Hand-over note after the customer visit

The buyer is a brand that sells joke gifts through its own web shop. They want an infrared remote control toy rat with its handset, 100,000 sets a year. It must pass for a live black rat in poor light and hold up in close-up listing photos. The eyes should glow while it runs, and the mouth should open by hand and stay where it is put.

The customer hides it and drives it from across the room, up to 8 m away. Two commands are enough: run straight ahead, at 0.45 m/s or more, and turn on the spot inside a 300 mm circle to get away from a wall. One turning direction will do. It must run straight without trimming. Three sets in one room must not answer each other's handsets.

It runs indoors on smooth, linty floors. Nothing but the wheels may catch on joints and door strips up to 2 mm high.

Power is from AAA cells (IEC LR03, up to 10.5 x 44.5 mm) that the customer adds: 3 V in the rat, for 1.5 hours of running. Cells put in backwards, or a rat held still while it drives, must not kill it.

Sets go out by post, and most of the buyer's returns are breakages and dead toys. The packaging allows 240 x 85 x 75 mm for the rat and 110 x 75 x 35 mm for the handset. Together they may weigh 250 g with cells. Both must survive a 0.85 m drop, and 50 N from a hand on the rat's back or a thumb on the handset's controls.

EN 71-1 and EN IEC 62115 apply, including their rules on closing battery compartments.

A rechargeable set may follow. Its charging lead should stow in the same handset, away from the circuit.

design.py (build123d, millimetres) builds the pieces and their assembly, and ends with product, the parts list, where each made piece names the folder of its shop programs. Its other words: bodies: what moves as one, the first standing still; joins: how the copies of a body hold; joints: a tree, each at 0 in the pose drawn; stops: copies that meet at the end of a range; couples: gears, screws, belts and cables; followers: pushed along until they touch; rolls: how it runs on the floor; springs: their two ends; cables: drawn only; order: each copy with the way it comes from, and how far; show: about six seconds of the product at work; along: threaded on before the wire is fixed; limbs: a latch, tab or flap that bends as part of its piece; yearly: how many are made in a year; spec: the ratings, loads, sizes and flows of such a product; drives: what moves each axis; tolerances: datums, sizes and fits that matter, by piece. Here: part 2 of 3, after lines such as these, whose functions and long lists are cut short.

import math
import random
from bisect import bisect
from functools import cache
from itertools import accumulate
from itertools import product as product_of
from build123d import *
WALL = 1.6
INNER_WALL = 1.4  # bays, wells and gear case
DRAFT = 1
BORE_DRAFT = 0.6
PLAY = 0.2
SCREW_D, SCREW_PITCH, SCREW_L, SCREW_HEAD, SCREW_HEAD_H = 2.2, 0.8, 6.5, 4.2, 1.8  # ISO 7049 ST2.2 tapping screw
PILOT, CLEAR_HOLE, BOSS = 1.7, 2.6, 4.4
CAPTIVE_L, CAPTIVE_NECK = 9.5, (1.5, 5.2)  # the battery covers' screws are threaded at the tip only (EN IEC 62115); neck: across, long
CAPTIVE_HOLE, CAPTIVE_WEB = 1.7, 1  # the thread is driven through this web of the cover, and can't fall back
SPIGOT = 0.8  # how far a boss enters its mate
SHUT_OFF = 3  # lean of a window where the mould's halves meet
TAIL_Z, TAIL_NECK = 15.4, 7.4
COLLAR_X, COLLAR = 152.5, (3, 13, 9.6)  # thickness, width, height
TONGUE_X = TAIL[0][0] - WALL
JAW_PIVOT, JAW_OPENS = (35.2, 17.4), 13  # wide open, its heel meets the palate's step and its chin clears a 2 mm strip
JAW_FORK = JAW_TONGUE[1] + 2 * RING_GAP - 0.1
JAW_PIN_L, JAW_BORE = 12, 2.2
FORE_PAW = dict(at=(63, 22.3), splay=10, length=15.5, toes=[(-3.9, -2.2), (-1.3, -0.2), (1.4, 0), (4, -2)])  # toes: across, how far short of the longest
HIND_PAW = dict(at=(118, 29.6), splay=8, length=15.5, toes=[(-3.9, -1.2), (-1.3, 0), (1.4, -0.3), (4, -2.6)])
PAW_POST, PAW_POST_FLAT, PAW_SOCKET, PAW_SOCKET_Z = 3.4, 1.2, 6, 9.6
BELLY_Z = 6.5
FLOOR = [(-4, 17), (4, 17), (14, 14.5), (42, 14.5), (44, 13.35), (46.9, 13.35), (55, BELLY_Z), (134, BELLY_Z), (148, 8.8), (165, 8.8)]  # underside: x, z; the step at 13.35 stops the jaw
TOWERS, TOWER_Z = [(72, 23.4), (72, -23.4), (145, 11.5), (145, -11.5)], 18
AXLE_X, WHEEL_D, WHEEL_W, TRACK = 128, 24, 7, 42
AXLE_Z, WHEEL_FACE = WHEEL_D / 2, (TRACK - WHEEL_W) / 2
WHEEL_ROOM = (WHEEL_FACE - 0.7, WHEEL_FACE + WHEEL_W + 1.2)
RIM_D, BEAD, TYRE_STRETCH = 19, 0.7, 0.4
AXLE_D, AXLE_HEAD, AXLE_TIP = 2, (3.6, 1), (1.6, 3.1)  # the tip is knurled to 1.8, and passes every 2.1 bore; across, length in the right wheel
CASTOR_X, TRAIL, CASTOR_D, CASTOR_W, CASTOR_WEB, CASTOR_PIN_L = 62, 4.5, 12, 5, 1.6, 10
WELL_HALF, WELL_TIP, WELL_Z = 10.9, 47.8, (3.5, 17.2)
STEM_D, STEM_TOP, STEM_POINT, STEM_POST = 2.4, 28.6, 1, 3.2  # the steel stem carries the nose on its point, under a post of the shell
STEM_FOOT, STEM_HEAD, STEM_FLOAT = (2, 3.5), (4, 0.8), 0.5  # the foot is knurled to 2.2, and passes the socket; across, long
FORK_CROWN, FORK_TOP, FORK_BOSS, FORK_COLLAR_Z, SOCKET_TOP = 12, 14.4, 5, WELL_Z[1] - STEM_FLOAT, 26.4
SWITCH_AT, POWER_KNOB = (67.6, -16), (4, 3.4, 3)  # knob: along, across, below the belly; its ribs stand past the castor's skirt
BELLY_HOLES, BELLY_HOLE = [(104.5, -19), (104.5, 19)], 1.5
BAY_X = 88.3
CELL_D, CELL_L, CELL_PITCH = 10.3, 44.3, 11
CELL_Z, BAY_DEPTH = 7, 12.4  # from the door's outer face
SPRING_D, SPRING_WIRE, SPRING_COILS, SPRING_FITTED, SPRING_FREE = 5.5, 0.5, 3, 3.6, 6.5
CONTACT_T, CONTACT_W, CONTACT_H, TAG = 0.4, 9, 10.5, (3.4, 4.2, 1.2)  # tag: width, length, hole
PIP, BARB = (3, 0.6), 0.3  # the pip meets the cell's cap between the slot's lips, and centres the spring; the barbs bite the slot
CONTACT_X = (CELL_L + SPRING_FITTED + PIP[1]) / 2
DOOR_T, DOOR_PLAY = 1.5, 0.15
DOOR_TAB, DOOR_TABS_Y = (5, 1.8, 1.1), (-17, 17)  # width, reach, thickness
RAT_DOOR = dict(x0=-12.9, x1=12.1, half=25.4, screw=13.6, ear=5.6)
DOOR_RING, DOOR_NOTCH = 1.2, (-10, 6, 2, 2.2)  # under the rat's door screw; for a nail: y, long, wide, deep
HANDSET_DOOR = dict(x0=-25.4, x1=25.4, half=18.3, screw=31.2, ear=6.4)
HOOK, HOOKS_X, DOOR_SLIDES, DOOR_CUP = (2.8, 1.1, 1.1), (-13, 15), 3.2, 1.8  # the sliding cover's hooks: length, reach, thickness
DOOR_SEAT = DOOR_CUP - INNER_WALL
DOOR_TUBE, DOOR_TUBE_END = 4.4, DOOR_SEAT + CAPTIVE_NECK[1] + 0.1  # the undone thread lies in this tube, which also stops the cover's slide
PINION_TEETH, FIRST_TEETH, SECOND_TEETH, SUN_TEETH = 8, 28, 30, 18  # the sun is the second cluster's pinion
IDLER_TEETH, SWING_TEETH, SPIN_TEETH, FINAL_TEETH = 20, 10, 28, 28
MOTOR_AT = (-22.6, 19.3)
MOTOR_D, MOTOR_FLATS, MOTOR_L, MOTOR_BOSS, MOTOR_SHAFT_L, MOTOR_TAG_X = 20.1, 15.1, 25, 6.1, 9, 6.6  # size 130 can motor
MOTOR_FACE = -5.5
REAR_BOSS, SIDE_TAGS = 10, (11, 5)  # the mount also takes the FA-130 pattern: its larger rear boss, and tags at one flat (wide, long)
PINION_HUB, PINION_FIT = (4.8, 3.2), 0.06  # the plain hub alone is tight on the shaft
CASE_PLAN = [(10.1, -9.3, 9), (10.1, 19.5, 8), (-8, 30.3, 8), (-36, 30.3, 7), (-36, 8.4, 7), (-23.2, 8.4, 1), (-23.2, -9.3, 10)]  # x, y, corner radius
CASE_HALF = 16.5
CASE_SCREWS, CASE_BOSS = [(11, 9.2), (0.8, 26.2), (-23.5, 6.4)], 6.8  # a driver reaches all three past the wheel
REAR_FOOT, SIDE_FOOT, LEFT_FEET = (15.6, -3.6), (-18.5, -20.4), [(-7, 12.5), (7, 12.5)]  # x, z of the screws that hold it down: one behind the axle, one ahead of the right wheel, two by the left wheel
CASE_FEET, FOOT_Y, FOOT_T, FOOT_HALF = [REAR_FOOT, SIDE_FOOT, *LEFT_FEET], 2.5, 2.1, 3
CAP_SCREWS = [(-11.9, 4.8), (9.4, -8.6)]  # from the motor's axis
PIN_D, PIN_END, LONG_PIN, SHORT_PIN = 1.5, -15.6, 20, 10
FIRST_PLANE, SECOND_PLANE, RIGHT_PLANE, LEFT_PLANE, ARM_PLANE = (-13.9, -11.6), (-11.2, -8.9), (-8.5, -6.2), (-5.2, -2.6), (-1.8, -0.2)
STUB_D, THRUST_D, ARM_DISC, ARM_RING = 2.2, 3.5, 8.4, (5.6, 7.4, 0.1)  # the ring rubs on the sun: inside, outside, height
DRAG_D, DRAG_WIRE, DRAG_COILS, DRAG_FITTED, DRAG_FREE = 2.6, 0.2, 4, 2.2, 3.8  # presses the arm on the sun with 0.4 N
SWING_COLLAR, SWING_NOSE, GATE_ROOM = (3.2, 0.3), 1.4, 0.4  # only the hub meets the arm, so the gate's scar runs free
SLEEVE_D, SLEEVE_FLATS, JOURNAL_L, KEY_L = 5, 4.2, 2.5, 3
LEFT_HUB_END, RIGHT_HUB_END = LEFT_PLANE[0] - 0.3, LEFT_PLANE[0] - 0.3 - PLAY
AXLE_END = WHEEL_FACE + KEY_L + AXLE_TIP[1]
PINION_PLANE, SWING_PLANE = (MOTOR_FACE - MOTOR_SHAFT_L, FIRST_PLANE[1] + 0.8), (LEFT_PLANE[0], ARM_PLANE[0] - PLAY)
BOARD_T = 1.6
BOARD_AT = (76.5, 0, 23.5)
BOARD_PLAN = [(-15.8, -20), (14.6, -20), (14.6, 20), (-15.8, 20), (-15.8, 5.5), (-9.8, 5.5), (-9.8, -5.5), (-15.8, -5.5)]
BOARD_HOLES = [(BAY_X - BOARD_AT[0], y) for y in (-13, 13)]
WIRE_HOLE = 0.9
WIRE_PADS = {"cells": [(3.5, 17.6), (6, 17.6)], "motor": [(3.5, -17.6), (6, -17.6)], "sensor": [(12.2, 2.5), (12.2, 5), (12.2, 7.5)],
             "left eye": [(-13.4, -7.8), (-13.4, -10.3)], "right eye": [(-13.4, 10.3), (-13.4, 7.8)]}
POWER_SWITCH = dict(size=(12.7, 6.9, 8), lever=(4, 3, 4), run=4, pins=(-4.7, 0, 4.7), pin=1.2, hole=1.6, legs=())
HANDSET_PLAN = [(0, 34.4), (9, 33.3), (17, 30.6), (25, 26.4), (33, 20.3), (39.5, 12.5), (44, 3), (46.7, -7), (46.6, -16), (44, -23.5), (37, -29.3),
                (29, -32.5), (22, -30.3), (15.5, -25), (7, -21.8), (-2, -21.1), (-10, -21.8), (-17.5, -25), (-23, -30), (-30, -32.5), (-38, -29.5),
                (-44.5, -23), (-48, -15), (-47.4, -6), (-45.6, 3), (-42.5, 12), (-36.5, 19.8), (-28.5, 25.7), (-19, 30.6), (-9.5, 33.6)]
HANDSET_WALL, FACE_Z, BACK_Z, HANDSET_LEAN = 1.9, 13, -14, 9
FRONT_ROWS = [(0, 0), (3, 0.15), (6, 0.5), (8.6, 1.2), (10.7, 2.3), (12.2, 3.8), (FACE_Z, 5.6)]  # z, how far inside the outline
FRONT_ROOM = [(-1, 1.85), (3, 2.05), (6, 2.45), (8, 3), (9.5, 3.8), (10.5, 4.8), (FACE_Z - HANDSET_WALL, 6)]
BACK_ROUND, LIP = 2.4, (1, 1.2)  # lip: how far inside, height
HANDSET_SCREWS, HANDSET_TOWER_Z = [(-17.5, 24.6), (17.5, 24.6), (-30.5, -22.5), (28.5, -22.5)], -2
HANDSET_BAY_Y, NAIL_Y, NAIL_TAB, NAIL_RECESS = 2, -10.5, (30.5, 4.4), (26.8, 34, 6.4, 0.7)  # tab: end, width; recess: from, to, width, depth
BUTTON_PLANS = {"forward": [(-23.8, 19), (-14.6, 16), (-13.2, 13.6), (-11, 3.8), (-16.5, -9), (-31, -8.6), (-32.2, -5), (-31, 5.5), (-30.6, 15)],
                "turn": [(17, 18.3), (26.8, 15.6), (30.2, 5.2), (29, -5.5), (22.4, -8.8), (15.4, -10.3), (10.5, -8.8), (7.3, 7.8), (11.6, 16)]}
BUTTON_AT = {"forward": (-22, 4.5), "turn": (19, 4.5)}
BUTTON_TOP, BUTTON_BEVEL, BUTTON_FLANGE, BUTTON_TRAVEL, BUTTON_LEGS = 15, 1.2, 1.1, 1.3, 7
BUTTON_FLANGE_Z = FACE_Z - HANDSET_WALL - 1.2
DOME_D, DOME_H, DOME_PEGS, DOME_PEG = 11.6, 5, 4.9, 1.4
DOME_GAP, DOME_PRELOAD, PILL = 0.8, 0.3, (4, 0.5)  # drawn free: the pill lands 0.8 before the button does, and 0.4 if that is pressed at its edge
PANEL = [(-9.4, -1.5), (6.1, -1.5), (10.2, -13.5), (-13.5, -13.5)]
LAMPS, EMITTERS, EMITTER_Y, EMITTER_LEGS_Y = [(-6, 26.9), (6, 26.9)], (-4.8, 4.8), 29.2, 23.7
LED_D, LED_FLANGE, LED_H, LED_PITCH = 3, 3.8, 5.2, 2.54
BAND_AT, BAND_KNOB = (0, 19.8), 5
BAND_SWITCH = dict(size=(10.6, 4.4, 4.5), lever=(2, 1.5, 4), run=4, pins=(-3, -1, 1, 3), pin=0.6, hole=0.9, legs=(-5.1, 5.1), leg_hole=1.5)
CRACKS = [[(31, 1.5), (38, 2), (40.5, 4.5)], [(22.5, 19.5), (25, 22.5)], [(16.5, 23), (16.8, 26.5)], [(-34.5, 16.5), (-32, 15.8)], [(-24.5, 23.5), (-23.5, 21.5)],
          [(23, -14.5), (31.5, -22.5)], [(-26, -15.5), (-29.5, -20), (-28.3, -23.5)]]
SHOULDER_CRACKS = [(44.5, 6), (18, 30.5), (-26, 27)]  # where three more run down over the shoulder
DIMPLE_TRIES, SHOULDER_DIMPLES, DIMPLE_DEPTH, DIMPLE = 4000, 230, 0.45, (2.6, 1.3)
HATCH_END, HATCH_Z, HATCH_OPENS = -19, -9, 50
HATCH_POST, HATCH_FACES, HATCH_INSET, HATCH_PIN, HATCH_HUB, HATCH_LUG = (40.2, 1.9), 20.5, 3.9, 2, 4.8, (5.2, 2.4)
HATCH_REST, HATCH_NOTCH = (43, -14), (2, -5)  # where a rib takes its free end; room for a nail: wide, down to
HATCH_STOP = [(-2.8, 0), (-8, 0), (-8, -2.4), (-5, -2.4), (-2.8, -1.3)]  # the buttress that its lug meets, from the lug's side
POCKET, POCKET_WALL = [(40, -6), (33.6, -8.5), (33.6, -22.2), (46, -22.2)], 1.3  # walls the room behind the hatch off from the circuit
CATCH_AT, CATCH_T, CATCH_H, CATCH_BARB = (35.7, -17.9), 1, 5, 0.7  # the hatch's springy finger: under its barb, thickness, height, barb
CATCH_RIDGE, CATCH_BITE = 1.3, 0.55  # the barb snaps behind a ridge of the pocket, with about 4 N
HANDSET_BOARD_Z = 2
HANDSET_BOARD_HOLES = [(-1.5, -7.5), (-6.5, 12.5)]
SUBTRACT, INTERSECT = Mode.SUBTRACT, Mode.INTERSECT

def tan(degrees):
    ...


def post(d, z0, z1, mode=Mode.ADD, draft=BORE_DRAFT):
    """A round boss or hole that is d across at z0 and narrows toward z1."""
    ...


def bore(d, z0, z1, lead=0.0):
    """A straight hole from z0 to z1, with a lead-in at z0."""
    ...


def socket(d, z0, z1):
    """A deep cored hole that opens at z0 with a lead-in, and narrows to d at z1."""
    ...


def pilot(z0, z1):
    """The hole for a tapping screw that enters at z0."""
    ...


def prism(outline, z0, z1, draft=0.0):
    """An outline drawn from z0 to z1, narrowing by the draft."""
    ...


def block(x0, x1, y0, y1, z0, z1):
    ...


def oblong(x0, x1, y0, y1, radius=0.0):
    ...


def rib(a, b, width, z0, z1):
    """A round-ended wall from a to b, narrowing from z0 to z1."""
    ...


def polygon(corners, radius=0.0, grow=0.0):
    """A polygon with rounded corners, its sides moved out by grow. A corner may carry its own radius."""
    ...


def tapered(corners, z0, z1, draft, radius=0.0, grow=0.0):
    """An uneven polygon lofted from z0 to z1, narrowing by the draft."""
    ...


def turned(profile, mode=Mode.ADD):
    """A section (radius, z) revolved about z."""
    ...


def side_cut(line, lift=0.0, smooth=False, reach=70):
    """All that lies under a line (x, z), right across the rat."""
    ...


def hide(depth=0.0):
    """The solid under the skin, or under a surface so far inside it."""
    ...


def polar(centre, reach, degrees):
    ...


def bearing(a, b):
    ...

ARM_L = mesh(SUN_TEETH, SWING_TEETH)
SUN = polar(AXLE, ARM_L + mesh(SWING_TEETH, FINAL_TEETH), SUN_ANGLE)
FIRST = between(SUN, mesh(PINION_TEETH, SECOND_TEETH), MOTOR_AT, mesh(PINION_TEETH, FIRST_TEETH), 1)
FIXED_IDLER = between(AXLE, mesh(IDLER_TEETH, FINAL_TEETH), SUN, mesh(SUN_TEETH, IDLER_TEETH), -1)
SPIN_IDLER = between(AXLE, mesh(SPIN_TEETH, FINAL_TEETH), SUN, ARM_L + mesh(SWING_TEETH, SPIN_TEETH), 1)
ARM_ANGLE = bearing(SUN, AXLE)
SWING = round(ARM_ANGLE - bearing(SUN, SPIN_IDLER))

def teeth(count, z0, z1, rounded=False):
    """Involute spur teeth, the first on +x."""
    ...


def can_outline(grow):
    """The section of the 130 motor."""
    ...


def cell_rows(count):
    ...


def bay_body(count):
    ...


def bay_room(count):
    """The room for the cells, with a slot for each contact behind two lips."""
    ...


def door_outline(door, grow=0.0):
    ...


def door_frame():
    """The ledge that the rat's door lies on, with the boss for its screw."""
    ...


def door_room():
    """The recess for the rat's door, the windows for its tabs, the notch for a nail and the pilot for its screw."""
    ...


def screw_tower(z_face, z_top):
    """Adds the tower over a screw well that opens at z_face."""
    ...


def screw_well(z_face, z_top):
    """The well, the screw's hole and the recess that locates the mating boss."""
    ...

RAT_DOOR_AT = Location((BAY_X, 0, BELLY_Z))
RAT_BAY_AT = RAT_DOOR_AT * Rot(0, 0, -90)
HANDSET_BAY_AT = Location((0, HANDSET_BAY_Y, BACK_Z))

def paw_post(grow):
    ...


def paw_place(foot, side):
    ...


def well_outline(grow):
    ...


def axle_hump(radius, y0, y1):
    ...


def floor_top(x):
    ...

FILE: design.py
def make_chassis():
    hump, (wheel_in, wheel_out) = -CASE_PLAN[0][1], WHEEL_ROOM
    x_jaw, z_jaw = JAW_PIVOT
    with BuildPart() as chassis:
        add(side_cut(FLOOR, WALL))
        add(side_cut(FLOOR), mode=SUBTRACT)
        add(block(-5, 170, -40, 40, 0, 30), mode=INTERSECT)

        # Wheel openings, the trough under the left axle sleeve and the window that the gear case sits in
        add(axle_hump(hump, -wheel_in, 0) & side_cut(FLOOR, WALL / 2))
        add(axle_hump(hump - INNER_WALL, -wheel_in - 1, 1), mode=SUBTRACT)
        for side in (-1, 1):
            add(prism(oblong(AXLE_X - 12.3, AXLE_X + 12.5, *sorted((side * wheel_in, side * wheel_out))), 0, 12), mode=SUBTRACT)
            add(prism(oblong(AXLE_X - 5.5, AXLE_X + 12.5, *sorted((side * wheel_in, side * 40))), 0, 12), mode=SUBTRACT)
        add(prism(oblong(AXLE_X + CASE_PLAN[-1][0] + 1, AXLE_X + CASE_PLAN[0][0] + PLAY, -INNER_WALL - PLAY, wheel_in + 1), 0, 12), mode=SUBTRACT)
        for x, z in CASE_FEET:
            with Locations((AXLE_X + x, -z)):
                post(BOSS + 0.2, floor_top(AXLE_X + x) - 1, AXLE_Z + FOOT_Y)
                pilot(AXLE_Z + FOOT_Y, AXLE_Z + FOOT_Y + FOOT_T - SCREW_L - 0.6)
        for x, z in LEFT_FEET:  # these stand on the trough's sides
            add(Solid.make_cylinder(BOSS / 2 + 0.1, floor_top(AXLE_X + x) - 1, Plane((AXLE_X + x, -z, 0))) & axle_hump(hump - 0.5, -wheel_in, 0))
        with Locations(*BELLY_HOLES):
            bore(BELLY_HOLE, BELLY_Z, BELLY_Z + WALL)

        # Castor well, with the socket for the stem
        add(prism(well_outline(INNER_WALL + PLAY), BELLY_Z, WELL_Z[1] + INNER_WALL, BORE_DRAFT))
        add(prism(well_outline(INNER_WALL + PLAY), BELLY_Z, WELL_Z[0], DRAFT))
        add(prism(well_outline(PLAY), WELL_Z[0], WELL_Z[1], BORE_DRAFT), mode=SUBTRACT)
        with Locations((CASTOR_X, 0)):
            post(STEM_D + 3.2, WELL_Z[1], SOCKET_TOP)
            bore(STEM_D + 0.12, SOCKET_TOP, WELL_Z[1], 0.3)

        # Battery bay, screw towers and the board's bosses
        add([bay_body(2).moved(RAT_BAY_AT), door_frame().moved(RAT_DOOR_AT)])
        for x, y in TOWERS:
            with Locations((x, y)):
                screw_tower(floor_top(x) - WALL + 0.2, TOWER_Z)
            if x < BAY_X:  # a web ties it to the bay
                add(prism(oblong(x, BAY_X - CELL_PITCH - 1, *sorted((y - math.copysign(3.2, y), y + math.copysign(2.2, y)))), BELLY_Z + 1, TOWER_Z + SPIGOT, BORE_DRAFT))
        add([screw_well(floor_top(x) - WALL - 1, TOWER_Z).moved(Location((x, y))) for x, y in TOWERS], mode=SUBTRACT)
        add([bay_room(2).moved(RAT_BAY_AT), door_room().moved(RAT_DOOR_AT)], mode=SUBTRACT)
        x, y, radius = CASE_PLAN[-1]
        add(axle_hump(radius + PLAY, -4.5, 4.5).moved(Location((x + radius, 0, y + radius))) & block(0, AXLE_X - 15, -5, 5, 0, AXLE_Z), mode=SUBTRACT)  # the door's frame keeps clear of the gear case
        add(rib((BAY_X, -BOARD_HOLES[1][1]), (BAY_X, BOARD_HOLES[1][1]), INNER_WALL, BELLY_Z + BAY_DEPTH + 0.5, BELLY_Z + BAY_DEPTH - 2))  # parts the cells
        with Locations(*((BOARD_AT[0] + x, y) for x, y in BOARD_HOLES)):
            tip = BOARD_AT[2] + BOARD_T - SCREW_L
            post(BOSS + 0.2, BELLY_Z + BAY_DEPTH, BOARD_AT[2])
            post(3.6, BELLY_Z + BAY_DEPTH, tip - 1.1, draft=0)  # covers the screw's tip between the cells
            pilot(BOARD_AT[2], tip - 0.5)
        with Locations((*SWITCH_AT, BELLY_Z)):
            Box(POWER_KNOB[0] + POWER_SWITCH["run"] + 4 * PLAY, POWER_KNOB[1] + 2 * PLAY, 2 * WALL + 1, mode=SUBTRACT)

        # Sockets for the paws
        for foot in (FORE_PAW, HIND_PAW):
            for side in (-1, 1):
                with Locations((foot["at"][0], side * foot["at"][1])):
                    post(PAW_SOCKET, BELLY_Z + 1, PAW_SOCKET_Z, draft=0)
                add(prism(paw_post(0.05), 0, PAW_SOCKET_Z).moved(paw_place(foot, side)), mode=SUBTRACT)

        # Cheeks for the jaw's pin
        for side in (-1, 1):
            add(prism(oblong(x_jaw - 2.6, x_jaw + 2.6, *sorted((side * JAW_FORK / 2, side * JAW_PIN_L / 2)), 0.5), floor_top(x_jaw - 2.6) - 0.8, z_jaw + 2.4, DRAFT))
        add(block(x_jaw - 3.6, x_jaw + 4.4, -JAW_FORK / 2, JAW_FORK / 2, 10, 20), mode=SUBTRACT)
        with Locations(Plane((x_jaw, 0, z_jaw), z_dir=(0, 1, 0))):
            bore(AXLE_D - 0.04, -JAW_PIN_L / 2 - 0.5, JAW_PIN_L / 2 + 0.5)

        # Pocket for the tail's collar, and the tongue that closes the shell's notch under the tail
        base, top = floor_top(COLLAR_X), TAIL_Z + 2
        add(prism(oblong(COLLAR_X - COLLAR[0] / 2 - 1.5, COLLAR_X + COLLAR[0] / 2 + 1.3, -COLLAR[1] / 2 - 1.3, COLLAR[1] / 2 + 1.3, 1), base - 0.5, top, BORE_DRAFT))
        add(prism(oblong(COLLAR_X - COLLAR[0] / 2 - 0.1, COLLAR_X + COLLAR[0] / 2 + 0.1, -COLLAR[1] / 2 - 0.1, COLLAR[1] / 2 + 0.1), top, TAIL_Z - COLLAR[2] / 2, BORE_DRAFT), mode=SUBTRACT)
        add(hide(WALL + PLAY), mode=INTERSECT)  # the edge follows the shell
        add(block(COLLAR_X + 2, TONGUE_X, -TAIL_NECK / 2 + 0.1, TAIL_NECK / 2 - 0.1, base - WALL, TAIL_Z - TAIL_NECK / 2))
        with BuildSketch(Plane.YZ.offset(COLLAR_X)):
            with Locations((0, TAIL_Z)):
                Circle(TAIL_NECK / 2)
                Polygon((TAIL_NECK / 2, 0), (TAIL_NECK / 2 + 0.2, 5), (-TAIL_NECK / 2 - 0.2, 5), (-TAIL_NECK / 2, 0), align=None)
        extrude(amount=COLLAR[0] / 2 + 1.6, mode=SUBTRACT)
    return chassis.part


def make_battery_door():
    width, reach, thick = DOOR_TAB
    under, over = WALL + DOOR_PLAY, WALL + DOOR_PLAY + thick
    with BuildPart() as door:
        add(prism(door_outline(RAT_DOOR), 0, DOOR_T))
        with BuildSketch(*(Plane.XZ.offset(y) for y in DOOR_TABS_Y)):
            with Locations((RAT_DOOR["x0"], 0)):
                Polygon((0, DOOR_T), (1.6, DOOR_T), (1.1, over), (-reach + 0.3, over), (-reach, over - 0.3), (-reach, under + 0.3), (-reach + 0.5, under), (0, under), align=None)
        extrude(amount=width / 2, both=True)
        with Locations((RAT_DOOR["screw"], 0)):
            post(RAT_DOOR["ear"] - 0.4, 0, -DOOR_RING, draft=DRAFT)
            bore(CLEAR_HOLE, DOOR_T, CAPTIVE_WEB - DOOR_RING)
            bore(CAPTIVE_HOLE, -DOOR_RING, DOOR_T)
    return door.part


def make_power_slider():
    """The belly is z = 0. The slider lies on the floor, and the switch's lever stands in it."""
    (along, across, length), (knob_l, knob_w, proud) = POWER_SWITCH["lever"], POWER_KNOB
    top = BOARD_AT[2] - POWER_SWITCH["size"][2] - BELLY_Z - 2 * PLAY
    with BuildPart() as slider:
        add(prism(oblong(-along / 2 - 1.2, along / 2 + 1.2, -across / 2 - 1.4, across / 2 + 1.4, 0.5), WALL + 0.05, top, BORE_DRAFT))
        add(prism(oblong(-knob_l / 2, knob_l / 2, -knob_w / 2, knob_w / 2, 0.5), WALL + 0.05, -proud, BORE_DRAFT))
        with Locations((0, 0, -proud)), GridLocations(1.2, 1, 3, 1):
            Box(0.6, knob_w - 0.8, 1)
        add(prism(oblong(-along / 2 - 0.15, along / 2 + 0.15, -across / 2 - 0.15, across / 2 + 0.15), top, top - length + PLAY, BORE_DRAFT), mode=SUBTRACT)
        add(prism(oblong(-along / 2 + 0.5, along / 2 - 0.5, -across / 2 + 0.4, across / 2 - 0.4), top, WALL, BORE_DRAFT), mode=SUBTRACT)
    return slider.part


def make_castor_fork():
    """The stem is z, the floor z = 0; the wheel trails at +x."""
    gap, crown, top, hub = CASTOR_W / 2 + 0.3, FORK_CROWN, FORK_TOP, (TRAIL, CASTOR_D / 2)
    with BuildPart() as room:
        with BuildSketch(Plane.XZ):
            add(oblong(-9, 9, 0, crown))
            with Locations(hub):
                Circle(CASTOR_D / 2 + 0.6)
        extrude(amount=CASTOR_PIN_L, both=True)
        add(prism(oblong(-9, 9, -gap - 0.15, gap + 0.15), 3, top, BORE_DRAFT), mode=INTERSECT)
    with BuildPart() as fork:
        with BuildSketch(Plane.XZ):
            add(polygon([(-3.2, top, 0), (-3.2, crown, 0), (TRAIL - 1.9, CASTOR_D / 2 - 2.3, 1.8), (TRAIL + 2.4, CASTOR_D / 2 - 2.3, 1.8), (TRAIL + 2.7, top, 0)]))
        extrude(amount=CASTOR_PIN_L, both=True)
        add(prism(oblong(-9, 9, -CASTOR_PIN_L / 2, CASTOR_PIN_L / 2), top, 0, BORE_DRAFT), mode=INTERSECT)
        add(room.part, mode=SUBTRACT)
        post(FORK_BOSS, top, FORK_COLLAR_Z)
        bore(STEM_FOOT[0] - 0.04, FORK_COLLAR_Z, FORK_COLLAR_Z - STEM_FOOT[1] - 0.3, 0.1)
        with Locations(Plane((TRAIL, 0, CASTOR_D / 2), z_dir=(0, 1, 0))):
            bore(AXLE_D - 0.04, -CASTOR_PIN_L, CASTOR_PIN_L)
    return fork.part


def stem_profile():
    r, foot, (head_d, head_h), end, under = STEM_D / 2, STEM_FOOT[0] / 2, STEM_HEAD, FORK_COLLAR_Z - STEM_FOOT[1], SOCKET_TOP + STEM_FLOAT
    return [(0, end), (foot - 0.3, end), (foot, end + 0.5), (foot, FORK_COLLAR_Z), (r, FORK_COLLAR_Z), (r, under),
            (head_d / 2, under), (head_d / 2, under + head_h), (STEM_POINT / 2, STEM_TOP), (0, STEM_TOP)]


def make_castor_stem():
    """It is pressed into the fork from above, up to its shoulder; its head keeps the castor in when the rat is lifted."""
    with BuildPart() as stem:
        turned(stem_profile())
    return stem.part


def make_castor_wheel():
    r, half, hub = CASTOR_D / 2, CASTOR_W / 2, AXLE_D / 2 + 0.08
    with BuildPart() as wheel:
        with BuildSketch(Plane.XZ):
            with BuildLine():
                ThreePointArc((r - 1, -half + 0.3), (r, 0), (r - 1, half - 0.3))
                for side in (-1, 1):
                    Polyline(*((x, side * z) for x, z in [(r - 1, half - 0.3), (r - 1.7, half - 0.3), (r - 2, CASTOR_WEB / 2), (2.6, CASTOR_WEB / 2), (2.4, half), (hub + 0.25, half), (hub, half - 0.25), (hub, 0)]))
            make_face()
        revolve(axis=Axis.Z)
    return wheel.part


# ---- Gearbox

def case_foot(x, z, root_x=None, root_z=0.0):
    """A slotted foot that stands out along z from root_z, and is joined to the case at root_x."""
    way, taper = math.copysign(1, z), abs(z - root_z) * tan(BORE_DRAFT)
    ends = [x - FOOT_HALF, x + FOOT_HALF, x if root_x is None else root_x]
    with BuildPart() as foot:
        add(prism(oblong(min(ends), max(ends), FOOT_Y - taper, FOOT_Y + FOOT_T + taper), root_z, z + way * 2.8, BORE_DRAFT))
        with BuildSketch(Plane.XZ):
            with Locations((x, z)):
                Circle(CLEAR_HOLE / 2)
                Polygon((-CLEAR_HOLE / 2, 0), (CLEAR_HOLE / 2, 0), (CLEAR_HOLE / 2 + 0.1, way * 4), (-CLEAR_HOLE / 2 - 0.1, way * 4), align=None)
        extrude(amount=-10, mode=SUBTRACT)
    return foot.part


def make_right_gear_case():
    floor = INNER_WALL - CASE_HALF
    with BuildPart() as room:
        add(prism(polygon(CASE_PLAN, grow=-INNER_WALL), 0, floor, BORE_DRAFT))
        with Locations(*CASE_SCREWS):
            post(BOSS + 0.45, floor, 0, SUBTRACT)
    with BuildPart() as case:
        add(prism(polygon(CASE_PLAN), 0, -CASE_HALF, BORE_DRAFT))
        wall_x, (foot_x, foot_z) = CASE_PLAN[0][0] - 1, REAR_FOOT
        add([case_foot(*REAR_FOOT, wall_x), case_foot(*SIDE_FOOT, root_z=floor)])
        haunch = [(wall_x, FOOT_Y - 4.5), (foot_x - BOSS / 2 - 0.3, FOOT_Y), (foot_x - BOSS / 2 - 0.3, FOOT_Y + 1), (wall_x, FOOT_Y + 1)]
        add(prism(polygon(haunch), 0, foot_z - 2.8, BORE_DRAFT))
        with Locations(*CASE_SCREWS):
            post(BOSS + 0.4, 0, -CASE_HALF)
        add(room.part, mode=SUBTRACT)
        for centre, plane in ((FIRST, FIRST_PLANE), (SUN, SECOND_PLANE), (FIXED_IDLER, RIGHT_PLANE), (SPIN_IDLER, LEFT_PLANE)):
            with Locations(centre):
                face = plane[0] - 0.1 * (centre != SUN)  # the drag spring keeps the second cluster on its boss
                post(THRUST_D + 0.1, floor, face)
                socket(PIN_D + 0.02, face, PIN_END)
        half_post = prism(oblong(0, THRUST_D, -THRUST_D, THRUST_D), RIGHT_PLANE[0], SECOND_PLANE[0] - 0.3, BORE_DRAFT)
        add(half_post.moved(Location(FIXED_IDLER, bearing(FIXED_IDLER, SUN))), mode=SUBTRACT)  # the second wheel passes here
        post(SLEEVE_D + 3.6, floor, JOURNAL_L - CASE_HALF)  # bearing of the right wheel
        socket(SLEEVE_D + PLAY, JOURNAL_L - CASE_HALF, -CASE_HALF)
        with Locations(*CASE_SCREWS):
            post(BOSS, 0, SPIGOT, draft=0)
            pilot(SPIGOT, SPIGOT - SCREW_L)
            post(2.4, -CASE_HALF, SPIGOT - SCREW_L - INNER_WALL, SUBTRACT)  # cored from behind
    return case.part


def swing_slot():
    """The curved slot whose ends stop the swing arm."""
    with BuildSketch() as slot:
        SlotArc(Edge.make_circle(ARM_L, Plane((*SUN, 0)), ARM_ANGLE - SWING + 1, ARM_ANGLE - 1), STUB_D + 0.25)
    return slot.sketch


def make_left_gear_case():
    back, wall_end = MOTOR_FACE + MOTOR_L, MOTOR_FACE - 1.5
    motor = Location(MOTOR_AT)
    with BuildPart() as case:
        add(prism(polygon(CASE_PLAN), 0, INNER_WALL))
        add([prism(can_outline(1.6), 0, z, 0.5).moved(motor) for z in (wall_end, back)])
        with Locations(*((MOTOR_AT[0] + x, MOTOR_AT[1] + y) for x, y in CAP_SCREWS)):
            post(BOSS + 0.4, 0, back)
            pilot(back, back - SCREW_L)
            post(2.6, 0, back - SCREW_L - 3, SUBTRACT)  # cored from behind
        add(prism(can_outline(0.3), back, MOTOR_FACE, 0.55).moved(motor), mode=SUBTRACT)
        add(prism(oblong(-SIDE_TAGS[0] / 2, SIDE_TAGS[0] / 2, 0, MOTOR_D), back, back - SIDE_TAGS[1], SHUT_OFF).moved(motor), mode=SUBTRACT)
        with Locations(MOTOR_AT):
            bore(MOTOR_BOSS + 0.1, MOTOR_FACE, wall_end, 0.3)
        with Locations(FIRST):
            bore(PIN_D + 0.02, wall_end, MOTOR_FACE, 0.25)
        post(SLEEVE_D + 4, 0, CASE_HALF)  # bearing tube of the left wheel
        add([case_foot(x, z, math.copysign(1.5, x)) for x, z in LEFT_FEET])
        post(SLEEVE_D + 1.3, 0, CASE_HALF - JOURNAL_L, SUBTRACT)
        socket(SLEEVE_D + PLAY, CASE_HALF - JOURNAL_L, CASE_HALF)
        pin_top, spring_seat = PIN_END + LONG_PIN, ARM_PLANE[1] + DRAG_FITTED
        for centre, plane in ((FIXED_IDLER, RIGHT_PLANE), (SPIN_IDLER, LEFT_PLANE)):
            with Locations(centre):
                post(THRUST_D + 0.1, INNER_WALL, pin_top + 1.2)
                post(THRUST_D + 0.1, 0, plane[1] + 0.1)
                socket(PIN_D + 0.02, plane[1] + 0.1, pin_top + 0.2)
        with Locations(SUN):
            post(DRAG_D + 2.6, INNER_WALL, pin_top + 1.2)
            bore(DRAG_D + 0.4, 0, spring_seat, 0.25)
            socket(PIN_D + 0.02, spring_seat, pin_top + 0.2)
        add(prism(swing_slot(), 0, INNER_WALL), mode=SUBTRACT)
        with Locations(*CASE_SCREWS):
            post(CASE_BOSS, 0, SPIGOT + 1.2, draft=0)
            bore(BOSS + 0.1, 0, SPIGOT, 0.25)
            bore(CLEAR_HOLE, 0, SPIGOT + 1.2)
    return case.part


def make_motor_cap():
    with BuildPart() as cap:
        with BuildSketch():
            add(can_outline(1.4))
            with Locations(*CAP_SCREWS):
                Circle(2.6)
                Circle(CLEAR_HOLE / 2, mode=SUBTRACT)
            Circle(REAR_BOSS / 2 + PLAY, mode=SUBTRACT)
            RectangleRounded(2 * MOTOR_TAG_X + 2.4, 3.6, 0.6, mode=SUBTRACT)
        extrude(amount=INNER_WALL)
    return cap.part


def make_motor_pinion():
    """It is pressed on with a flat ram, which stops on the shaft's end."""
    (z0, z1), (hub_d, hub_l) = PINION_PLANE, PINION_HUB
    with BuildPart() as gear:
        teeth(PINION_TEETH, z0, z1)
        post(hub_d, z1, z1 + hub_l)
        bore(AXLE_D - PINION_FIT, z1 + hub_l, z1, 0.3)
        bore(AXLE_D + 0.02, z0, z1)
    return gear.part


def cluster(wheel_teeth, plane, pinion_teeth, pinion_end):
    with BuildPart() as gear:
        teeth(wheel_teeth, *plane)
        teeth(pinion_teeth, plane[1], pinion_end)
        bore(PIN_D + 0.1, plane[0], pinion_end, 0.2)
    return gear.part


def make_first_cluster_gear():
    return cluster(FIRST_TEETH, FIRST_PLANE, PINION_TEETH, MOTOR_FACE - 1.65)


def make_second_cluster_gear():
    return cluster(SECOND_TEETH, SECOND_PLANE, SUN_TEETH, ARM_PLANE[0] - ARM_RING[2])


def idler(count, plane, rounded=False):
    with BuildPart() as gear:
        teeth(count, *plane, rounded)
        bore(PIN_D + 0.1, *plane, 0.2)
    return gear.part


def make_idler_gear():
    return idler(IDLER_TEETH, RIGHT_PLANE)


def make_spin_idler_gear():
    return idler(SPIN_TEETH, LEFT_PLANE, rounded=True)


def make_swing_gear():
    """Its nose rides on the second wheel's face, which keeps it on the stub. The collar ends short of the fixed idler, and the nose passes its tips."""
    (z0, z1), (collar_d, collar_l) = SWING_PLANE, SWING_COLLAR
    with BuildPart() as gear:
        teeth(SWING_TEETH, z0, z1 - GATE_ROOM, rounded=True)
        post(collar_d, z1, z0 - collar_l, draft=0)
        post(SWING_NOSE, z0 - collar_l, SECOND_PLANE[1] + 0.1)
        bore(STUB_D + 0.15, z1, z0 + 0.5, 0.15)
    return gear.part


def make_swing_arm():
    """The drag spring presses its ring on the sun, which takes it along; once the teeth catch, they draw it on to its stop."""
    inside, outside, height = ARM_RING
    with BuildPart() as arm:
        with BuildSketch(Plane.XY.offset(ARM_PLANE[0])):
            Circle(ARM_DISC / 2)
            with Locations((ARM_L / 2, 0)):
                SlotCenterToCenter(ARM_L, 4.2)
        extrude(amount=ARM_PLANE[1] - ARM_PLANE[0])
        with BuildSketch(Plane.XY.offset(ARM_PLANE[0])):
            Circle(outside / 2)
            Circle(inside / 2, mode=SUBTRACT)
        extrude(amount=-height)
        with Locations((ARM_L, 0)):
            post(STUB_D, SWING_PLANE[0] + 0.7, INNER_WALL, draft=0)  # carries the gear, and runs in the case's slot
        bore(PIN_D + 0.1, ARM_PLANE[1], ARM_PLANE[0], 0.2)
    return arm.part


def coil(d, wire, length):
    with BuildPart() as spring:
        post(d, 0, length, draft=0)
        bore(d - 2 * wire, 0, length)
    return spring.part


def make_drag_spring():
    return coil(DRAG_D, DRAG_WIRE, DRAG_FITTED)


def sleeve_key(grow):
    with BuildSketch() as outline:
        Circle(SLEEVE_D / 2 - 0.1 + grow)
        Rectangle(SLEEVE_FLATS + 2 * grow, 2 * SLEEVE_D, mode=INTERSECT)
    return outline.sketch


def wheel_gear(plane, hub_end, side):
    """Its sleeve runs in the case on the left (1) or right (-1), and drives the wheel by two flats. The axle only keeps the two in line."""
    inner, outer = plane[::side]
    shoulder, neck, end, relief = side * (CASE_HALF - JOURNAL_L - 0.15), side * (WHEEL_FACE - 0.5), side * (WHEEL_FACE + KEY_L), inner + side * 2
    with BuildPart() as gear:
        teeth(FINAL_TEETH, *plane, rounded=side > 0)
        post(4.8, hub_end, inner, draft=0)
        post(SLEEVE_D + 1, outer, shoulder)
        post(SLEEVE_D, shoulder, neck)
        add(prism(sleeve_key(0), neck, end, BORE_DRAFT))
        socket(AXLE_D + 0.1, hub_end, relief)
        post(AXLE_D + 0.12 + 2 * abs(end - relief) * tan(0.55), end, relief, SUBTRACT, 0.55)
    return gear.part


def make_left_wheel_gear():
    return wheel_gear(LEFT_PLANE, LEFT_HUB_END, 1)


def make_right_wheel_gear():
    return wheel_gear(RIGHT_PLANE, RIGHT_HUB_END, -1)


def rear_wheel():
    """z = 0 is the inner face. The bead in the middle of the rim holds the tyre."""
    r, mid, hub = RIM_D / 2, WHEEL_W / 2, SLEEVE_D / 2 + 1.3
    with BuildPart() as wheel:
        turned([(0, 0), (hub, 0), (hub + 0.1, KEY_L), (r - 1.4, KEY_L), (r - 1.3, 0), (r - 0.1, 0), (r, 1), (r, mid - 1.2), (r + BEAD, mid - 0.4), (r + BEAD, mid + 0.4),
                (r, mid + 1.2), (r, WHEEL_W - 1), (r - 0.1, WHEEL_W), (r - 1.3, WHEEL_W), (r - 1.6, KEY_L + WALL), (0, KEY_L + WALL)])
        add([prism(sleeve_key(0.06), 0, KEY_L, BORE_DRAFT), prism(sleeve_key(0.34), 0, 0.3, 45)], mode=SUBTRACT)
    return wheel.part


def make_right_wheel():
    with BuildPart() as wheel:
        add(rear_wheel())
        post(AXLE_TIP[0] + 3, KEY_L + WALL, WHEEL_W)
        bore(AXLE_TIP[0] - 0.02, KEY_L, KEY_L + AXLE_TIP[1], 0.3)  # the axle's knurled tip is pressed to its floor, which sets the end play
    return wheel.part


def make_left_wheel():
    with BuildPart() as wheel:
        add(rear_wheel())
        bore(AXLE_D + 0.15, KEY_L + WALL, 0, 0.25)
    return wheel.part


def make_tyre():
    r, groove, mid = (RIM_D - TYRE_STRETCH) / 2, RIM_D / 2 + BEAD - 0.04, WHEEL_W / 2
    with BuildPart() as tyre:
        turned([(r, 0), (WHEEL_D / 2, 0), (WHEEL_D / 2, WHEEL_W), (r, WHEEL_W), (r, mid + 1.25), (groove, mid + 0.4), (groove, mid - 0.4), (r, mid - 1.25)])
        fillet(tyre.edges().filter_by(GeomType.CIRCLE).group_by(SortBy.RADIUS)[-1], 0.9)
    return tyre.part


def axle_profile():
    r, tip, (head_d, head_h) = AXLE_D / 2, AXLE_TIP[0] / 2, AXLE_HEAD
    step, under = 0.5 - WHEEL_FACE - KEY_L, WHEEL_FACE + KEY_L + WALL + PLAY
    return [(0, -AXLE_END), (tip - 0.2, -AXLE_END), (tip, 0.35 - AXLE_END), (tip, step), (r, step + 0.4), (r, under),
            (head_d / 2, under), (head_d / 2, under + head_h - 0.3), (head_d / 2 - 0.3, under + head_h), (0, under + head_h)]


def make_rear_axle():
    with BuildPart() as axle:
        turned(axle_profile())
    return axle.part


# ---- Contacts and boards

def contact_outline(cells):
    half, top = (CONTACT_W + (cells - 1) * CELL_PITCH) / 2, BAY_DEPTH - CELL_Z
    edge = [(half, top - CONTACT_H, 0.8), (half - 0.4, 1, 0), (half + BARB, 1, 0), (half, 3, 0), (half, top, 0.8)]
    edge += [(TAG[0] / 2, top, 0.3), (TAG[0] / 2, top + TAG[1], 1)] if cells == 1 else []
    return [*edge, *((-x, y, r) for x, y, r in edge[::-1])]


TAG_HOLE_Y = BAY_DEPTH - CELL_Z + TAG[1] - TAG[0] / 2


def contact_plate(cells):
    """The cells lie on its -z side."""
    top, height = PIP
    with BuildPart() as plate:
        with BuildSketch():
            add(polygon(contact_outline(cells)))
            if cells == 1:
                with Locations((0, TAG_HOLE_Y)):
                    Circle(TAG[2] / 2, mode=SUBTRACT)
        extrude(amount=CONTACT_T)
        with Locations(*((x, 0) for x in cell_rows(cells))):
            post(top + 2 * height, 0, -height, draft=45)
            post(top + 2 * height, CONTACT_T, CONTACT_T - height, SUBTRACT, 45)
    return plate.part


def make_terminal_plate():
    return contact_plate(1)


def make_bridge_plate():
    return contact_plate(2)


def make_cell_spring():
    return coil(SPRING_D, SPRING_WIRE, SPRING_FITTED)


def circuit_board(plan, holes):
    with BuildPart() as board:
        with BuildSketch():
            add(polygon(plan, 1))
            for d, places in holes:
                with Locations(*places):
                    Circle(d / 2, mode=SUBTRACT)
        extrude(amount=BOARD_T)
    return board.part


POWER_PINS = [(SWITCH_AT[0] - BOARD_AT[0] + x, SWITCH_AT[1]) for x in POWER_SWITCH["pins"]]

def make_control_board():
    return circuit_board(BOARD_PLAN, [(CLEAR_HOLE, BOARD_HOLES), (POWER_SWITCH["hole"], POWER_PINS), (WIRE_HOLE, sum(WIRE_PADS.values(), []))])


# ---- Handset

def handset_ring(z, inside):
    """The handset's outline at height z, moved inward: a right and a left half."""
    def slope(points, k):
        return (points[(k + 1) % len(points)] - points[k - 1]) / 2

    plan, half = [Vector(*p) for p in HANDSET_PLAN], len(HANDSET_PLAN) // 2
    ring = [p + slope(plan, k).normalized().rotate(Axis.Z, -90) * inside + (0, 0, z) for k, p in enumerate(plan)]
    return Wire([Edge.make_spline((ring + ring)[k:k + half + 1], [slope(ring, k), slope(ring, half - k)], parameters=list(range(half + 1)), scale=False) for k in (0, half)])


def pillow(rows):
    return Solid.make_loft([handset_ring(z, inside) for z, inside in rows])


@cache
def rear_body(depth=0.0):
    """The rear shell's outside, or the room so far within it. The handset stands on its slanted sides."""
    radius, floor, slant = BACK_ROUND - depth * 0.7, BACK_Z + depth, tan(HANDSET_LEAN)
    top = LIP[1] + bool(depth)
    sides = pillow([(z, depth - z * slant) for z in (top, (top + floor + radius) / 2, floor + radius)])
    corner = pillow([(floor + radius * (1 - math.sin(t)), depth - (floor + radius * (1 - math.sin(t))) * slant + radius * (1 - math.cos(t)))
                     for t in (0, math.pi / 8, math.pi / 4, 3 * math.pi / 8, math.pi / 2)])
    return Solid(Shell([f for f in (*sides.faces(), *corner.faces()) if f.geom_type != GeomType.PLANE or abs(f.center().Z - floor - radius) > 0.01]))


def emitter_notches():
    return [Solid.make_cylinder(LED_D / 2 + 0.1, 8, Plane((x, EMITTER_Y, 0), z_dir=(0, 1, 0))) for x in EMITTERS]


HATCH_HINGE = Location(HATCH_POST, HATCH_FACES)
BAY_HALF = 3 * CELL_PITCH / 2 + PLAY


def hatch_window(grow, past_hinge, top):
    """The part of the right side that the hatch takes."""
    lean = top * tan(SHUT_OFF)
    hinge_end = prism(oblong(-20, 20, -40, past_hinge + lean), top, HATCH_Z - grow / 2, SHUT_OFF).moved(HATCH_HINGE)
    return hinge_end & prism(oblong(HATCH_POST[0] - 3, 55, HATCH_END - grow - lean, 20), top, HATCH_Z - grow / 2, SHUT_OFF)


def hatch_notch(top):
    """A nail gets behind the hatch's free end here."""
    width, floor = HATCH_NOTCH
    return prism(oblong(HATCH_POST[0], 55, HATCH_END - width - top * tan(SHUT_OFF), HATCH_END + 1), top, floor, SHUT_OFF)


def pocket_walls(start, z0, z1):
    return [rib(a, b, POCKET_WALL, z0, z1) for a, b in zip([*start, *POCKET], [*start, *POCKET][1:])]


CATCH_TIP = (CATCH_AT[0], CATCH_AT[1] - CATCH_BARB)
CATCH_REACH = math.dist(HATCH_POST, CATCH_TIP)
RIDGE_AT = polar(HATCH_POST, CATCH_REACH - CATCH_BITE + CATCH_RIDGE / 2 - 0.05, bearing(HATCH_POST, CATCH_TIP) + 2.35)


def hatch_sweep(top):
    """The room in which the hatch's hinge end turns; it follows the slant of the side."""
    radii = [HATCH_INSET + 0.5 + z * tan(HANDSET_LEAN) for z in (HATCH_Z, top)]
    return Solid.make_cone(*radii, top - HATCH_Z, Plane.XY.offset(HATCH_Z)).moved(HATCH_HINGE)


def dent(at, turn, length, width):
    """A pit with sloping sides in the handset's face."""
    rim = [(-length / 2, 0, 0), (0, -width / 2, 0), (length / 2, 0, 0), (0, width / 2, 0)]
    sides = [Face(Wire.make_polygon([(0, 0, -DIMPLE_DEPTH), rim[k], rim[k - 1]])) for k in range(4)]
    return Solid(Shell([Face(Wire.make_polygon(rim)), *sides])).moved(Location((*at, FACE_Z), turn))


@cache
def dimples():
    """The pitted skin of the front shell."""
    chance, laid, pits = random.Random(3), [], []
    face = Face(handset_ring(0, FRONT_ROWS[-1][1] + 1.4))
    smooth = [polygon(plan, grow=1.5).faces()[0] for plan in (*BUTTON_PLANS.values(), PANEL)]
    smooth += [band_window(1.5).faces()[0], *(oblong(x - 3, x + 3, y - 3, y + 3).faces()[0] for x, y in LAMPS)]
    for crack in CRACKS:
        for a, b in zip(crack, crack[1:]):
            way = Vector(*b) - Vector(*a)
            laid += [tuple(Vector(*a) + way * (k / 6))[:2] for k in range(7)]
    for _ in range(DIMPLE_TRIES):
        x, y = chance.uniform(-45, 45), chance.uniform(-28, 30)
        if all(math.dist((x, y), p) > DIMPLE[0] + 0.05 for p in laid) and face.is_inside((x, y, 0)) and not any(zone.is_inside((x, y, 0)) for zone in smooth):
            laid.append((x, y))
            pits.append(dent((x, y), chance.gauss(-40 * math.copysign(1, x), 35), DIMPLE[0] * chance.uniform(0.7, 1), DIMPLE[1]))
    rings = [handset_ring(*row) for row in FRONT_ROWS[2:]]
    for k in range(SHOULDER_DIMPLES):
        row, share = 1 + k % 3, (k + chance.uniform(0.3, 0.7)) / SHOULDER_DIMPLES
        middle, along = rings[row] @ share, rings[row] % share
        if middle.Y > -18 or abs(middle.X) > 33:
            out = (rings[row + 1] @ share - rings[row - 1] @ share).cross(along).normalized()
            pits.append(Solid.make_sphere(1.9, Plane(middle + out * (1.9 - 0.22), z_dir=along, x_dir=out)))
    return pits


def band_window(grow=0.0):
    run, half = BAND_SWITCH["run"] / 2, BAND_KNOB / 2 + PLAY + grow
    return oblong(-half - run, half + run, BAND_AT[1] - half, BAND_AT[1] + half, 0.6)


@cache
def bare_front_shell():
    under = FACE_Z - HANDSET_WALL
    board_top = HANDSET_BOARD_Z + BOARD_T
    with BuildPart() as room:
        add(pillow(FRONT_ROOM))
        add(prism(Face(handset_ring(0, LIP[0] - 0.05)), -1, LIP[1] + 0.1))
        for places, end in ((HANDSET_SCREWS, HANDSET_TOWER_Z), (HANDSET_BOARD_HOLES, board_top), ([HATCH_POST], 0)):
            with Locations(*places):
                post(BOSS + 2 * (FACE_Z - end) * tan(BORE_DRAFT), FACE_Z, max(end, -1), SUBTRACT)
        add(pocket_walls([HATCH_POST], under + 0.5, LIP[1] + 0.1), mode=SUBTRACT)
    with BuildPart() as shell:
        add(pillow(FRONT_ROWS))
        add(room.part, mode=SUBTRACT)
        with Locations(*HANDSET_SCREWS):
            post(BOSS + 2 * -HANDSET_TOWER_Z * tan(BORE_DRAFT), 0, HANDSET_TOWER_Z)
            pilot(HANDSET_TOWER_Z, under - 1)
        with Locations(*HANDSET_BOARD_HOLES):
            pilot(board_top, under)
        with Locations(HATCH_POST):  # takes the tip of the hatch's post
            socket(HATCH_PIN + 0.05, 0, under - 3)
        add([prism(polygon(plan, 1.2, 0.1), under - 1, FACE_Z + 1) for plan in BUTTON_PLANS.values()], mode=SUBTRACT)
        add(tapered(PANEL, FACE_Z, FACE_Z - 0.6, 45), mode=SUBTRACT)
        add(prism(band_window(), under - 1, FACE_Z + 1), mode=SUBTRACT)
        with Locations(*LAMPS):
            bore(LED_D + 0.4, under - 2, FACE_Z + 1)
        add(emitter_notches(), mode=SUBTRACT)
    return shell.part


def cracks():
    """V-grooves that run between the pits."""
    section = Face(Wire.make_polygon([(0, -0.7, 0.2), (0, 0, -DIMPLE_DEPTH), (0, 0.7, 0.2)]))
    return [Solid.extrude(section, (math.dist(a, b), 0, 0)).moved(Location((*a, FACE_Z), bearing(a, b))) for crack in CRACKS for a, b in zip(crack, crack[1:])]


def shoulder_cracks():
    """V-grooves that run from the face down the shoulder, and fade."""
    rings = [handset_ring(*row) for row in FRONT_ROWS[2:]]
    for at in SHOULDER_CRACKS:
        share = min((k / 400 for k in range(400)), key=lambda t: (rings[0] @ t - Vector(*at)).length)
        line, across = [ring @ share for ring in rings], rings[2] % share * 0.9
        outs = [(line[min(k + 1, len(line) - 1)] - line[max(k - 1, 0)]).cross(across).normalized() for k in range(len(line))]
        depths = [DIMPLE_DEPTH * min(k / 2, 1) - 0.1 for k in range(len(line))]
        yield Solid.make_loft([Wire.make_polygon([p - out * deep, p + out * 0.4 + across, p + out * 0.4 - across]) for p, out, deep in zip(line, outs, depths)], ruled=True)


def make_handset_front_shell():
    with BuildPart() as shell:
        add(bare_front_shell())
        add([*dimples(), *cracks(), *shoulder_cracks()], mode=SUBTRACT)
    return shell.part


def cup_recess(grow):
    """The recess that the cover's screw cup slides in; it opens into the bay."""
    run = HANDSET_DOOR["screw"] - CONTACT_X + 1
    with BuildSketch() as outline:
        with Locations((HANDSET_DOOR["screw"] - run / 2, HANDSET_BAY_Y)):
            SlotCenterToCenter(run, HANDSET_DOOR["ear"] + 2 * (DOOR_PLAY + grow))
    return outline.sketch


def tube_slot(grow):
    """The slot that the cover's screw tube slides in; its inner end stops the cover with the hooks under their notches."""
    run = DOOR_SLIDES - DOOR_PLAY
    with BuildSketch() as outline:
        with Locations((HANDSET_DOOR["screw"] - run / 2, HANDSET_BAY_Y)):
            SlotCenterToCenter(run, DOOR_TUBE + 2 * (DOOR_PLAY + grow))
    return outline.sketch


def hook_ways():
    """(notch, window): each hook of the cover enters at a notch, and slides on under the wall. The windows end short of the screw towers."""
    (length, reach, _), lean = HOOK, (BAY_DEPTH - HANDSET_WALL) * tan(SHUT_OFF)
    for x in HOOKS_X:
        for side in (-1, 1):
            notch, window = (sorted((side * (BAY_HALF - 0.4 - more), side * (BAY_HALF + out + more))) for out, more in ((reach + 0.1, 0), (INNER_WALL + 0.1, lean)))
            start = x - DOOR_SLIDES - length / 2 - 2 * PLAY
            yield (block(start, start + length + 4 * PLAY, *notch, 0, HANDSET_WALL).moved(HANDSET_BAY_AT),
                   prism(oblong(start - 0.3 - lean, x + length / 2 + 0.5 + lean, *window), BAY_DEPTH + 2, HANDSET_WALL, SHUT_OFF).moved(HANDSET_BAY_AT))


def make_handset_rear_shell():
    screw, tube_end, screw_tip = (HANDSET_DOOR["screw"], HANDSET_BAY_Y), BACK_Z + DOOR_TUBE_END, BACK_Z + DOOR_SEAT + CAPTIVE_L
    over_seam = block(-60, 60, -50, 50, 0, 5) - prism(Face(handset_ring(0, LIP[0] + 0.05)), -1, LIP[1] - 0.1)
    with BuildPart() as inside:
        add([bay_body(3).moved(HANDSET_BAY_AT), prism(cup_recess(1.3), BACK_Z + 0.5, BACK_Z + DOOR_CUP + INNER_WALL)])
        with Locations(*HANDSET_SCREWS):
            screw_tower(BACK_Z, HANDSET_TOWER_Z)
        add(prism(tube_slot(1.1), BACK_Z + 0.5, tube_end + 1.2, BORE_DRAFT))
        with Locations(screw):
            post(BOSS + 0.2, tube_end, screw_tip + 1.7)
        with Locations(*((x - math.copysign(1, x), y) for x, y in BUTTON_AT.values())):  # the board is borne under each button
            post(3, BACK_Z + BAY_DEPTH + 0.5, HANDSET_BOARD_Z, draft=0)
        with Locations(HATCH_HINGE):
            post(HATCH_HUB, BACK_Z + 0.5, HATCH_Z)
            post(HATCH_PIN + 0.15, HATCH_Z, 2.2, draft=0.5)
        floor, stop = BACK_Z + 0.5, HATCH_HINGE * Rot(0, 0, HATCH_OPENS) * Pos(0, -HATCH_LUG[1] / 2)
        add(prism(polygon(HATCH_STOP, grow=0.05), floor, LIP[1] - 0.1, 0.5).moved(stop))
        x, y, _ = (stop * Pos(-4, -1.2)).position
        add([rib((x, y), end, 2, floor, HATCH_Z - 0.3) for end in (HATCH_POST, (POCKET[-1][0], y))])  # under the sill, ribs tie it to the post and the side
        walls = [*pocket_walls([], floor, LIP[1] - 0.1), rib(POCKET[2], (HANDSET_SCREWS[3][0] + 3, POCKET[2][1]), POCKET_WALL, floor, HANDSET_TOWER_Z)]
        add(Part() + walls - over_seam)
        add(rib(RIDGE_AT, (RIDGE_AT[0], POCKET[-1][1]), CATCH_RIDGE, floor, HATCH_Z + CATCH_H))
        x, y = HATCH_REST
        add(prism(oblong(POCKET[1][0], x, y - 0.7, y + 0.7), floor, HATCH_Z + 3, BORE_DRAFT))
        add(rear_body(HANDSET_WALL / 2), mode=INTERSECT)
    with BuildPart() as openings:
        add([bay_room(3).moved(HANDSET_BAY_AT), prism(cup_recess(0), BACK_Z - 1, BACK_Z + DOOR_CUP + 0.1), prism(tube_slot(0.03), BACK_Z, tube_end, BORE_DRAFT)])
        add([room for pair in hook_ways() for room in pair])
        start, end, width, depth = NAIL_RECESS
        add(prism(oblong(start, end, NAIL_Y - width / 2, NAIL_Y + width / 2, 2), -1, depth).moved(HANDSET_BAY_AT))
        add([screw_well(BACK_Z, HANDSET_TOWER_Z).moved(Location(at)) for at in HANDSET_SCREWS])
        add([*emitter_notches(), *(block(x - LED_D / 2 - 0.1, x + LED_D / 2 + 0.1, EMITTER_Y, EMITTER_Y + 8, 0, 3) for x in EMITTERS)])
    with BuildPart() as shell:
        add(rear_body())
        add(rear_body(HANDSET_WALL), mode=SUBTRACT)
        add(over_seam, mode=SUBTRACT)
        add([hatch_window(0.3, 3, 5), hatch_sweep(5), hatch_notch(5)], mode=SUBTRACT)
        add(openings.part, mode=SUBTRACT)
        add(inside.part - openings.part)
        with Locations(screw):
            pilot(tube_end, screw_tip + 0.6)
    return shell.part


def make_handset_door():
    """The sliding cover lies on the back of the handset, z = 0."""
    (length, reach, thick), leg = HOOK, BAY_HALF - PLAY
    under, over = HANDSET_WALL + DOOR_PLAY, HANDSET_WALL + DOOR_PLAY + thick
    with BuildPart() as door:
        add(prism(door_outline(HANDSET_DOOR), 0, -DOOR_T))
        chamfer(door.faces().sort_by(Axis.Z)[0].edges(), 0.5)
        for side in (-1, 1):
            with BuildSketch(*(Plane.YZ.offset(x) for x in HOOKS_X)):
                corners = [(leg, 0), (leg, under), (leg + reach - 0.3, under), (leg + reach, under + 0.2), (leg + reach, over), (leg - 1.2, over), (leg - 1.3, 0)]
                add(polygon([(side * y, z) for y, z in corners]))
            extrude(amount=length / 2, both=True)
        add([prism(oblong(x - 0.6, x + 0.6, -leg + 2.5, leg - 2.5), 0, CELL_Z - CELL_D / 2 - 0.3) for x in HOOKS_X])  # ribs over the cells
        end, half = NAIL_TAB[0], NAIL_TAB[1] / 2
        add(prism(oblong(HANDSET_DOOR["x1"] - 2, end, NAIL_Y - half, NAIL_Y + half, 1.2), 0, -DOOR_T))  # a fingernail pushes it open by this tab
        add(prism(oblong(end - 2.4, end - 1.4, NAIL_Y - half + 0.4, NAIL_Y + half - 0.4), -DOOR_T, -DOOR_T - 0.5))
        with Locations((HANDSET_DOOR["screw"], 0)):
            post(HANDSET_DOOR["ear"] - 0.1, 0, DOOR_CUP, draft=0)
            post(DOOR_TUBE + 0.04, DOOR_CUP, DOOR_TUBE_END)
            bore(SCREW_HEAD + 0.2, -DOOR_T, DOOR_SEAT)
            bore(CAPTIVE_HOLE, 0, DOOR_CUP)
            post(CLEAR_HOLE - 0.1, DOOR_TUBE_END, DOOR_SEAT + CAPTIVE_WEB, SUBTRACT)
    return door.part


def make_side_hatch():
    (length, width), (x, y) = HATCH_LUG, HATCH_REST
    with BuildPart() as hatch:
        add(rear_body())
        add(rear_body(HANDSET_WALL), mode=SUBTRACT)
        add(prism(oblong(x, x + 1.8, y - 0.8, y + 0.8), HATCH_Z, HATCH_Z + 3, BORE_DRAFT))  # the pad that meets the shell's rib
        add(hatch_window(0, 1, -PLAY), mode=INTERSECT)
        add(prism(oblong(-10, 10, -0.2, 10), 0, HATCH_Z - 1, DRAFT).moved(HATCH_HINGE), mode=SUBTRACT)  # the hinge end draws with the hub
        u, v = CATCH_AT
        finger = [(u - 0.7, v + CATCH_T), (u - 0.7, v), (*CATCH_TIP, 0.3), (u + 1.1, v), (x + 1, v), (x + 1, v + CATCH_T)]
        add(prism(polygon(finger, grow=0.03), HATCH_Z, HATCH_Z + CATCH_H, 0.5))
        add(prism(oblong(-length, 0, -width / 2, width / 2), HATCH_Z, HATCH_Z + 5.5, BORE_DRAFT).moved(HATCH_HINGE))
        with Locations(HATCH_HINGE):
            post(HATCH_HUB, HATCH_Z, -PLAY)
            post(HATCH_PIN + 0.35, HATCH_Z, 0, SUBTRACT, 0.5)
    return hatch.part


def button(name):
    """The origin lies under its middle, in the seam's plane."""
    x, y = BUTTON_AT[name]
    plan = [(u - x, v - y) for u, v in BUTTON_PLANS[name]]
    under, board_top = FACE_Z - HANDSET_WALL, HANDSET_BOARD_Z + BOARD_T
    with BuildPart() as cap:
        add(tapered(plan, under, BUTTON_TOP - BUTTON_BEVEL, BORE_DRAFT, 1.2, -0.1))
        add(tapered(plan, BUTTON_TOP - BUTTON_BEVEL, BUTTON_TOP, 48, 1.2, -0.1 - (BUTTON_TOP - BUTTON_BEVEL - under) * tan(BORE_DRAFT)))
        add(prism(polygon(plan, 1.2, BUTTON_FLANGE), BUTTON_FLANGE_Z, under))
        add(tapered(plan, BUTTON_FLANGE_Z, BUTTON_TOP - INNER_WALL, DRAFT, 2, -1.6), mode=SUBTRACT)
        post(4.6, BUTTON_TOP - 1, board_top + DOME_H)
        post(2.2, board_top + DOME_H, BUTTON_TOP - INNER_WALL, SUBTRACT)
        with Locations((0, -BUTTON_LEGS), (0, BUTTON_LEGS)):  # these land on the board at the end of the stroke
            post(2, BUTTON_TOP - 1, board_top + BUTTON_TRAVEL)
    return cap.part


def make_forward_button():
    return button("forward")


def make_turn_button():
    return button("turn")


def make_contact_dome():
    """Plain silicone: the skirt is the button's spring. The carbon pill that is moulded in bridges the board's comb."""
    r, top = DOME_D / 2, DOME_H + DOME_PRELOAD
    with BuildPart() as dome:
        turned([(0, DOME_GAP + PILL[1]), (PILL[0] / 2, DOME_GAP + PILL[1]), (2.1, 2.7), (2.4, 2.7), (r - 1.9, 0.9), (r - 1.9, 0), (r, 0), (r, 1.1), (r - 1.2, 1.1), (2.6, 3.3), (2.5, top), (0, top)])
        with Locations((-DOME_PEGS, 0), (DOME_PEGS, 0)):
            post(DOME_PEG + 0.04, 0, -BOARD_T + 0.1, draft=0)
    return dome.part


def make_carbon_pill():
    with BuildPart() as pill:
        post(PILL[0], DOME_GAP, DOME_GAP + PILL[1], draft=0)
    return pill.part
